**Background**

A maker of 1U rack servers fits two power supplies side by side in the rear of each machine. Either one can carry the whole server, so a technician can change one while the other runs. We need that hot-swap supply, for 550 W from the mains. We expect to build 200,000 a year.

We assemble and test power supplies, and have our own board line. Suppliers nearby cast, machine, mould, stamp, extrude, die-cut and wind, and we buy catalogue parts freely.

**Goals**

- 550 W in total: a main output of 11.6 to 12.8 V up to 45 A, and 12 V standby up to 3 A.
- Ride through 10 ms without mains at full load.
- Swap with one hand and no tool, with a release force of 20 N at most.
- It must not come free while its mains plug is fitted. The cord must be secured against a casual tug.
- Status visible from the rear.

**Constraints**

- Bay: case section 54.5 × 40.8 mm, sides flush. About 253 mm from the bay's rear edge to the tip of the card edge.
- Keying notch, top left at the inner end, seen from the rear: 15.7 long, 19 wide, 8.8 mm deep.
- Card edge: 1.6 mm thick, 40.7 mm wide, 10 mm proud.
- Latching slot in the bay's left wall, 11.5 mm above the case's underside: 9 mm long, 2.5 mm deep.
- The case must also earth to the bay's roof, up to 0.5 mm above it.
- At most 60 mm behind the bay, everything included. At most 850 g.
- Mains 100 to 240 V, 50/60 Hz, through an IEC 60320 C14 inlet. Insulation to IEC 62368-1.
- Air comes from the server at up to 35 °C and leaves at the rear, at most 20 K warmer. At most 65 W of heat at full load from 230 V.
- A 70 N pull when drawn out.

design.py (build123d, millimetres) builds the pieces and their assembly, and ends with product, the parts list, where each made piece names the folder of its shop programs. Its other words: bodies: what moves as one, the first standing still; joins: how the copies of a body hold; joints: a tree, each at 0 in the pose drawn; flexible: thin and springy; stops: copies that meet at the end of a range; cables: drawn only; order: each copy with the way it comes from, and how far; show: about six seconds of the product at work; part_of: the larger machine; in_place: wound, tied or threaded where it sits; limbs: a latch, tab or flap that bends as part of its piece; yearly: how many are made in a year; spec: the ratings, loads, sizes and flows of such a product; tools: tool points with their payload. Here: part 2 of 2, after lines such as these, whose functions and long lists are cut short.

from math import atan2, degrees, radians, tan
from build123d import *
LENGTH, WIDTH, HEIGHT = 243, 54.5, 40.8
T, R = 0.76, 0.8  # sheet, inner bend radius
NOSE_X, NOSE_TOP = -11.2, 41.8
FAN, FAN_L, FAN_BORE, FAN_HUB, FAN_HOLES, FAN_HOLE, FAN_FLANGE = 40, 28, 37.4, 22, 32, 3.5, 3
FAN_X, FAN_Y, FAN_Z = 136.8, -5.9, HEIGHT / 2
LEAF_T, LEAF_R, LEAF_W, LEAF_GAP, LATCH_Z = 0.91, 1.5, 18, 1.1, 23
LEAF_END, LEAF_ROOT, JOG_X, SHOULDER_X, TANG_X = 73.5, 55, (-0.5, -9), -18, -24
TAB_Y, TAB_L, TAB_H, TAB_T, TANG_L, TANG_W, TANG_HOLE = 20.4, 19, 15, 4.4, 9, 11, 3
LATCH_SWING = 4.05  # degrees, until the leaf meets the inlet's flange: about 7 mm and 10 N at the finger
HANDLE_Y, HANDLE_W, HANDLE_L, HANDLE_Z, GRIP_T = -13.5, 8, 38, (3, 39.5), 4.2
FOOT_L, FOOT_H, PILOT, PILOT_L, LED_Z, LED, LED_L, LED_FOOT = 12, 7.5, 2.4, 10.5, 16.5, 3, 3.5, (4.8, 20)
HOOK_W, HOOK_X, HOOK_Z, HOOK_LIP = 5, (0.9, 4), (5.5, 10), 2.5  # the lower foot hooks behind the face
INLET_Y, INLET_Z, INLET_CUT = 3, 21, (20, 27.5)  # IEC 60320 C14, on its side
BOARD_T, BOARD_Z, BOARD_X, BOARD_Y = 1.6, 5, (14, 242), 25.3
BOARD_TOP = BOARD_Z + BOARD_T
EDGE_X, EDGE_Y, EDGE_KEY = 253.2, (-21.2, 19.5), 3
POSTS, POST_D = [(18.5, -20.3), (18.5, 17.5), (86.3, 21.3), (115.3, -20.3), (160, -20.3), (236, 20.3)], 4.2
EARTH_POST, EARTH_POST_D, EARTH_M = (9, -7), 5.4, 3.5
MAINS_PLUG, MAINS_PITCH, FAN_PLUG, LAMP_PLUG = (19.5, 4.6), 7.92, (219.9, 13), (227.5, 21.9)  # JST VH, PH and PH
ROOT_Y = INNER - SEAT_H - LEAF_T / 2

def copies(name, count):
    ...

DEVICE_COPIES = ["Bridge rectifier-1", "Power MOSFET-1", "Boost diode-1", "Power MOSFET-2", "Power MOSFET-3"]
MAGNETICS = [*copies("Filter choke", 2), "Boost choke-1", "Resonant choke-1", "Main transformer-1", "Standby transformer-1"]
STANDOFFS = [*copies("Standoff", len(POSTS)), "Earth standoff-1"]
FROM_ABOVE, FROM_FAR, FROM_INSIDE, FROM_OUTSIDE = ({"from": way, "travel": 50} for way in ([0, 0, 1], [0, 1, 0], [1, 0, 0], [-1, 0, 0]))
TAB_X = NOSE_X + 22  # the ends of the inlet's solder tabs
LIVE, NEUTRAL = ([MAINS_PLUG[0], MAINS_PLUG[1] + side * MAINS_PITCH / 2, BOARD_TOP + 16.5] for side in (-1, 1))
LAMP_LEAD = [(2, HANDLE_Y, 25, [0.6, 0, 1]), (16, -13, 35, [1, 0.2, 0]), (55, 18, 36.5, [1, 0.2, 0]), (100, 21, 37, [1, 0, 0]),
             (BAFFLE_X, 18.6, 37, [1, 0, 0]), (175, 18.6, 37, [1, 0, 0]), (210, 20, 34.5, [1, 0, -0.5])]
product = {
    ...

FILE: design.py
    "joins": [
        *[[standoff, "Base-1", "press"] for standoff in STANDOFFS],  # clinched
        *[[rivet, sheet, "stake"] for rivet in copies("Rivet", 2) for sheet in ("Base-1", "Latch leaf-1")],
        ["Earthing spring-1", "Cover-1", "weld"],  # two spot welds through its root
        ["Cord strap-1", "Handle-1", "tie"],  # wound round, and held by its own hooks
        ["Release tab-1", "Latch leaf-1", "overmould"], ["Mains inlet-1", "Base-1", "snap"],
        ["Status LED-1", "Handle-1", "glue"], ["Air baffle-1", "Fan frame-1", "glue"], ["Foam strip-1", "Liner-1", "glue"], ["Cover liner-1", "Cover-1", "glue"],
        *[[f"{label} label-1", "Cover-1", "glue"] for label in ("Identity", "Rating", "Warning")],
        *[[pin, sink, "press"] for pin, sink in zip(copies("Solder pin", 4), 2 * ["Boost heat sink-1"] + 2 * ["Half-bridge heat sink-1"])],
        *[[part, "Main board-1", "solder"] for part in (*DEVICE_COPIES, *MAGNETICS, *copies("Solder pin", 4), "Mains fuse-1", "Bulk capacitor-1", "Card header-1")],
        *[[part, "Main board-1", "glue"] for part in (*copies("Filter choke", 2), "Boost choke-1", "Main transformer-1", "Bulk capacitor-1")],  # silicone, against shaking
        ["Control card-1", "Card header-1", "solder"],
    ],
    "joints": [{"name": "fan", "type": "hinge", "on": "case", "moves": "rotor", "at": [FAN_X, FAN_Y, FAN_Z], "axis": [1, 0, 0]}],
    "limbs": [{"name": "latch", "of": "Latch leaf-1", "box": [[TANG_X - TANG_L - 1, 0, -LEAF_W], [LEAF_ROOT, WIDTH, LEAF_W]],
               "at": [LEAF_ROOT, ROOT_Y, 0], "axis": [0, 0, 1], "range": [0, LATCH_SWING], "with": ["Release tab-1"]}],
    "stops": [{"joint": "latch", "at": 0, "between": ["latch", "Base-1"]}, {"joint": "latch", "at": LATCH_SWING, "between": ["latch", "Mains inlet-1"]}],
    # Seen from outside with its earth pin up, the inlet has live on the left. The earth lead is green and yellow; the fan's cable is four wires.
    # Inlet, lamp and fan come with their leads and plugs; the last two run in insulating sleeve, tacked down with silicone
    "cables": [
        {"d": 2.4, "finish": "brown plastic", "through": [["case", [TAB_X, INLET_Y - 2, INLET_Z - 7], [0.5, 1, 0]], ["case", [12, 12, 22], [0, 0, 1]],
                                                          ["case", [15, 5, 34], [0.6, -1, 0]], ["case", LIVE, [0, 0, -1]]]},
        {"d": 2.4, "finish": "blue plastic", "through": [["case", [TAB_X, INLET_Y - 2, INLET_Z + 7], [1, 0.6, 0]], ["case", [17, 7, 28], [0.6, 0.6, -0.3]], ["case", NEUTRAL, [0, 0, -1]]]},
        {"d": 2.4, "finish": "green plastic", "through": [["case", [TAB_X, INLET_Y + 2, INLET_Z], [1, 0, 0]], ["case", [12, -12, 20], [0, -1, 0]],
                                                          ["case", [EARTH_POST[0], -21.5, 12], [0, 0, -1]], ["case", [EARTH_POST[0], EARTH_POST[1] - 9.5, BOARD_Z + 1.65], [0, 1, 0]]]},
        {"d": 2.4, "finish": "black plastic", "through": [["case", [146, FAN_Y + FAN / 2, 32], [1, 1, 0]], ["case", [160, 14.5, 34], [1, 0, 0]],
                                                          ["case", [205, 13, 34], [1, 0, 0]], ["case", [*FAN_PLUG, BOARD_TOP + 6], [0, 0, -1]]]},
        *[{"d": 1.3, "finish": f"{colour} plastic", "through": [
            ["case", [NOSE_X + T + 5, HANDLE_Y, LED_Z + 1.27 * side], [1, 0, 0]], *[["case", [x, y, z + 0.7 * side], way] for x, y, z, way in LAMP_LEAD],
            ["case", [LAMP_PLUG[0] + side, LAMP_PLUG[1], BOARD_TOP + 6], [0, 0, -1]]]} for side, colour in ((-1, "black"), (1, "red"))],
    ],
    "order": [
        {"put": ["Base-1"]},
        {"put": STANDOFFS, "from": [0, 0, -1], "travel": 10},
        {"group": "latch", "steps": [{"put": ["Latch leaf-1"]}, {"put": ["Release tab-1"], **FROM_OUTSIDE}]},  # the tab is moulded on
        {"put": ["@latch"], "path": [[0, -4.8, 0], [-12, 0, 0], [0, -4.1, 0], [-15, 0, 0], [0, 2, 0], [-65, 0, 0]]},
        {"put": copies("Rivet", 2), **FROM_FAR},
        {"put": ["Mains inlet-1"], "path": [[-16.2, 0, 0], [0, -1.2, 0], [-40, 0, 0]]},
        {"group": "handle", "steps": [{"put": ["Handle-1"]}, {"put": ["Status LED-1"], **FROM_INSIDE}]},
        {"put": ["@handle"], "path": [[0, 0, HOOK_LIP], [-50, 0, 0]]},
        {"put": ["Handle screw-1"], "path": [[40, 0, 0], [0, 0, 45]]},
        {"put": ["Earth terminal-1"], "path": [[0, 0, 1], [15, 0, 0], [0, 0, 45]]},
        *[{"put": [copy], **FROM_ABOVE} for copy in ("Toothed washer-1", "Earth screw-1")],
        *[{"put": [copy], **FROM_ABOVE} for copy in ("Liner-1", "Foam strip-1")],
        {"group": "boost sink", "steps": [{"put": ["Boost heat sink-1"]}, {"put": ["Solder pin-1", "Solder pin-2"], "from": [0, 0, -1], "travel": 10},
                                          {"put": DEVICE_COPIES[:3], **FROM_FAR}, {"put": copies("Device screw", 5)[:3], **FROM_FAR}]},
        {"group": "bridge sink", "steps": [{"put": ["Half-bridge heat sink-1"]}, {"put": ["Solder pin-3", "Solder pin-4"], "from": [0, 0, -1], "travel": 10},
                                           {"put": DEVICE_COPIES[3:], **FROM_FAR}, {"put": copies("Device screw", 5)[3:], **FROM_FAR}]},
        {"group": "card", "steps": [{"put": ["Card header-1"]}, {"put": ["Control card-1"], **FROM_FAR}]},
        {"group": "board", "steps": [{"put": ["Main board-1"]}, *[{"put": [group], **FROM_ABOVE} for group in ("@boost sink", "@bridge sink", "@card")],
                                     {"put": [*MAGNETICS, "Mains fuse-1", "Bulk capacitor-1"], **FROM_ABOVE}]},
        {"put": ["@board"], "path": [[0, 0.6, 0], [0, 0, 50]]},
        {"put": copies("Board screw", len(POSTS)), **FROM_ABOVE},
        {"group": "fan", "steps": [{"put": ["Fan frame-1", "Fan rotor-1"]}, {"put": ["Fan isolator-1"], **FROM_OUTSIDE}, {"put": ["Fan isolator-2"], **FROM_INSIDE},
                                   {"put": ["Air baffle-1"], **FROM_FAR}]},
        {"put": ["@fan"], **FROM_ABOVE},
        {"group": "cover", "steps": [{"put": ["Cover-1"]}, *[{"put": [copy], "from": [0, 0, -1], "travel": 30} for copy in ("Earthing spring-1", "Cover liner-1")]]},
        {"put": ["@cover"], **FROM_ABOVE},
        {"put": copies("Case screw", 7)[:3], "from": [0, -1, 0], "travel": 10},
        {"put": copies("Case screw", 7)[3:6], **FROM_FAR},
        {"put": ["Case screw-7", "Identity label-1", "Rating label-1", "Warning label-1"], **FROM_ABOVE},
        {"put": ["Cord strap-1"], "in_place": "wound"},
    ],
    "show": [{"light": True, "seconds": 0.5}, {"move": {"fan": 2160}, "seconds": 3, "steady": True}, {"light": False, "seconds": 0.5},
             {"move": {"latch": LATCH_SWING}, "seconds": 1}, {"move": {"latch": 0}, "seconds": 1}],
    "spec": {
        "volts": 230, "watts": 550, "grams": 750, "size": [EDGE_X - NOSE_X + HANDLE_L, None, None],
        "mates": [["Mains inlet-1", "C14"]],  # the bay and the card edge are the server maker's own
        "swap": {"pull": [-1, 0, 0], "grip": "Handle-1", "release": "latch", "tools": False},
        "air": {"in": [1, 0, 0], "watts": 55, "rise": 15},
        "loads": [{"on": "Handle-1", "newtons": 70, "way": [-1, 0, 0]}],
    },
}
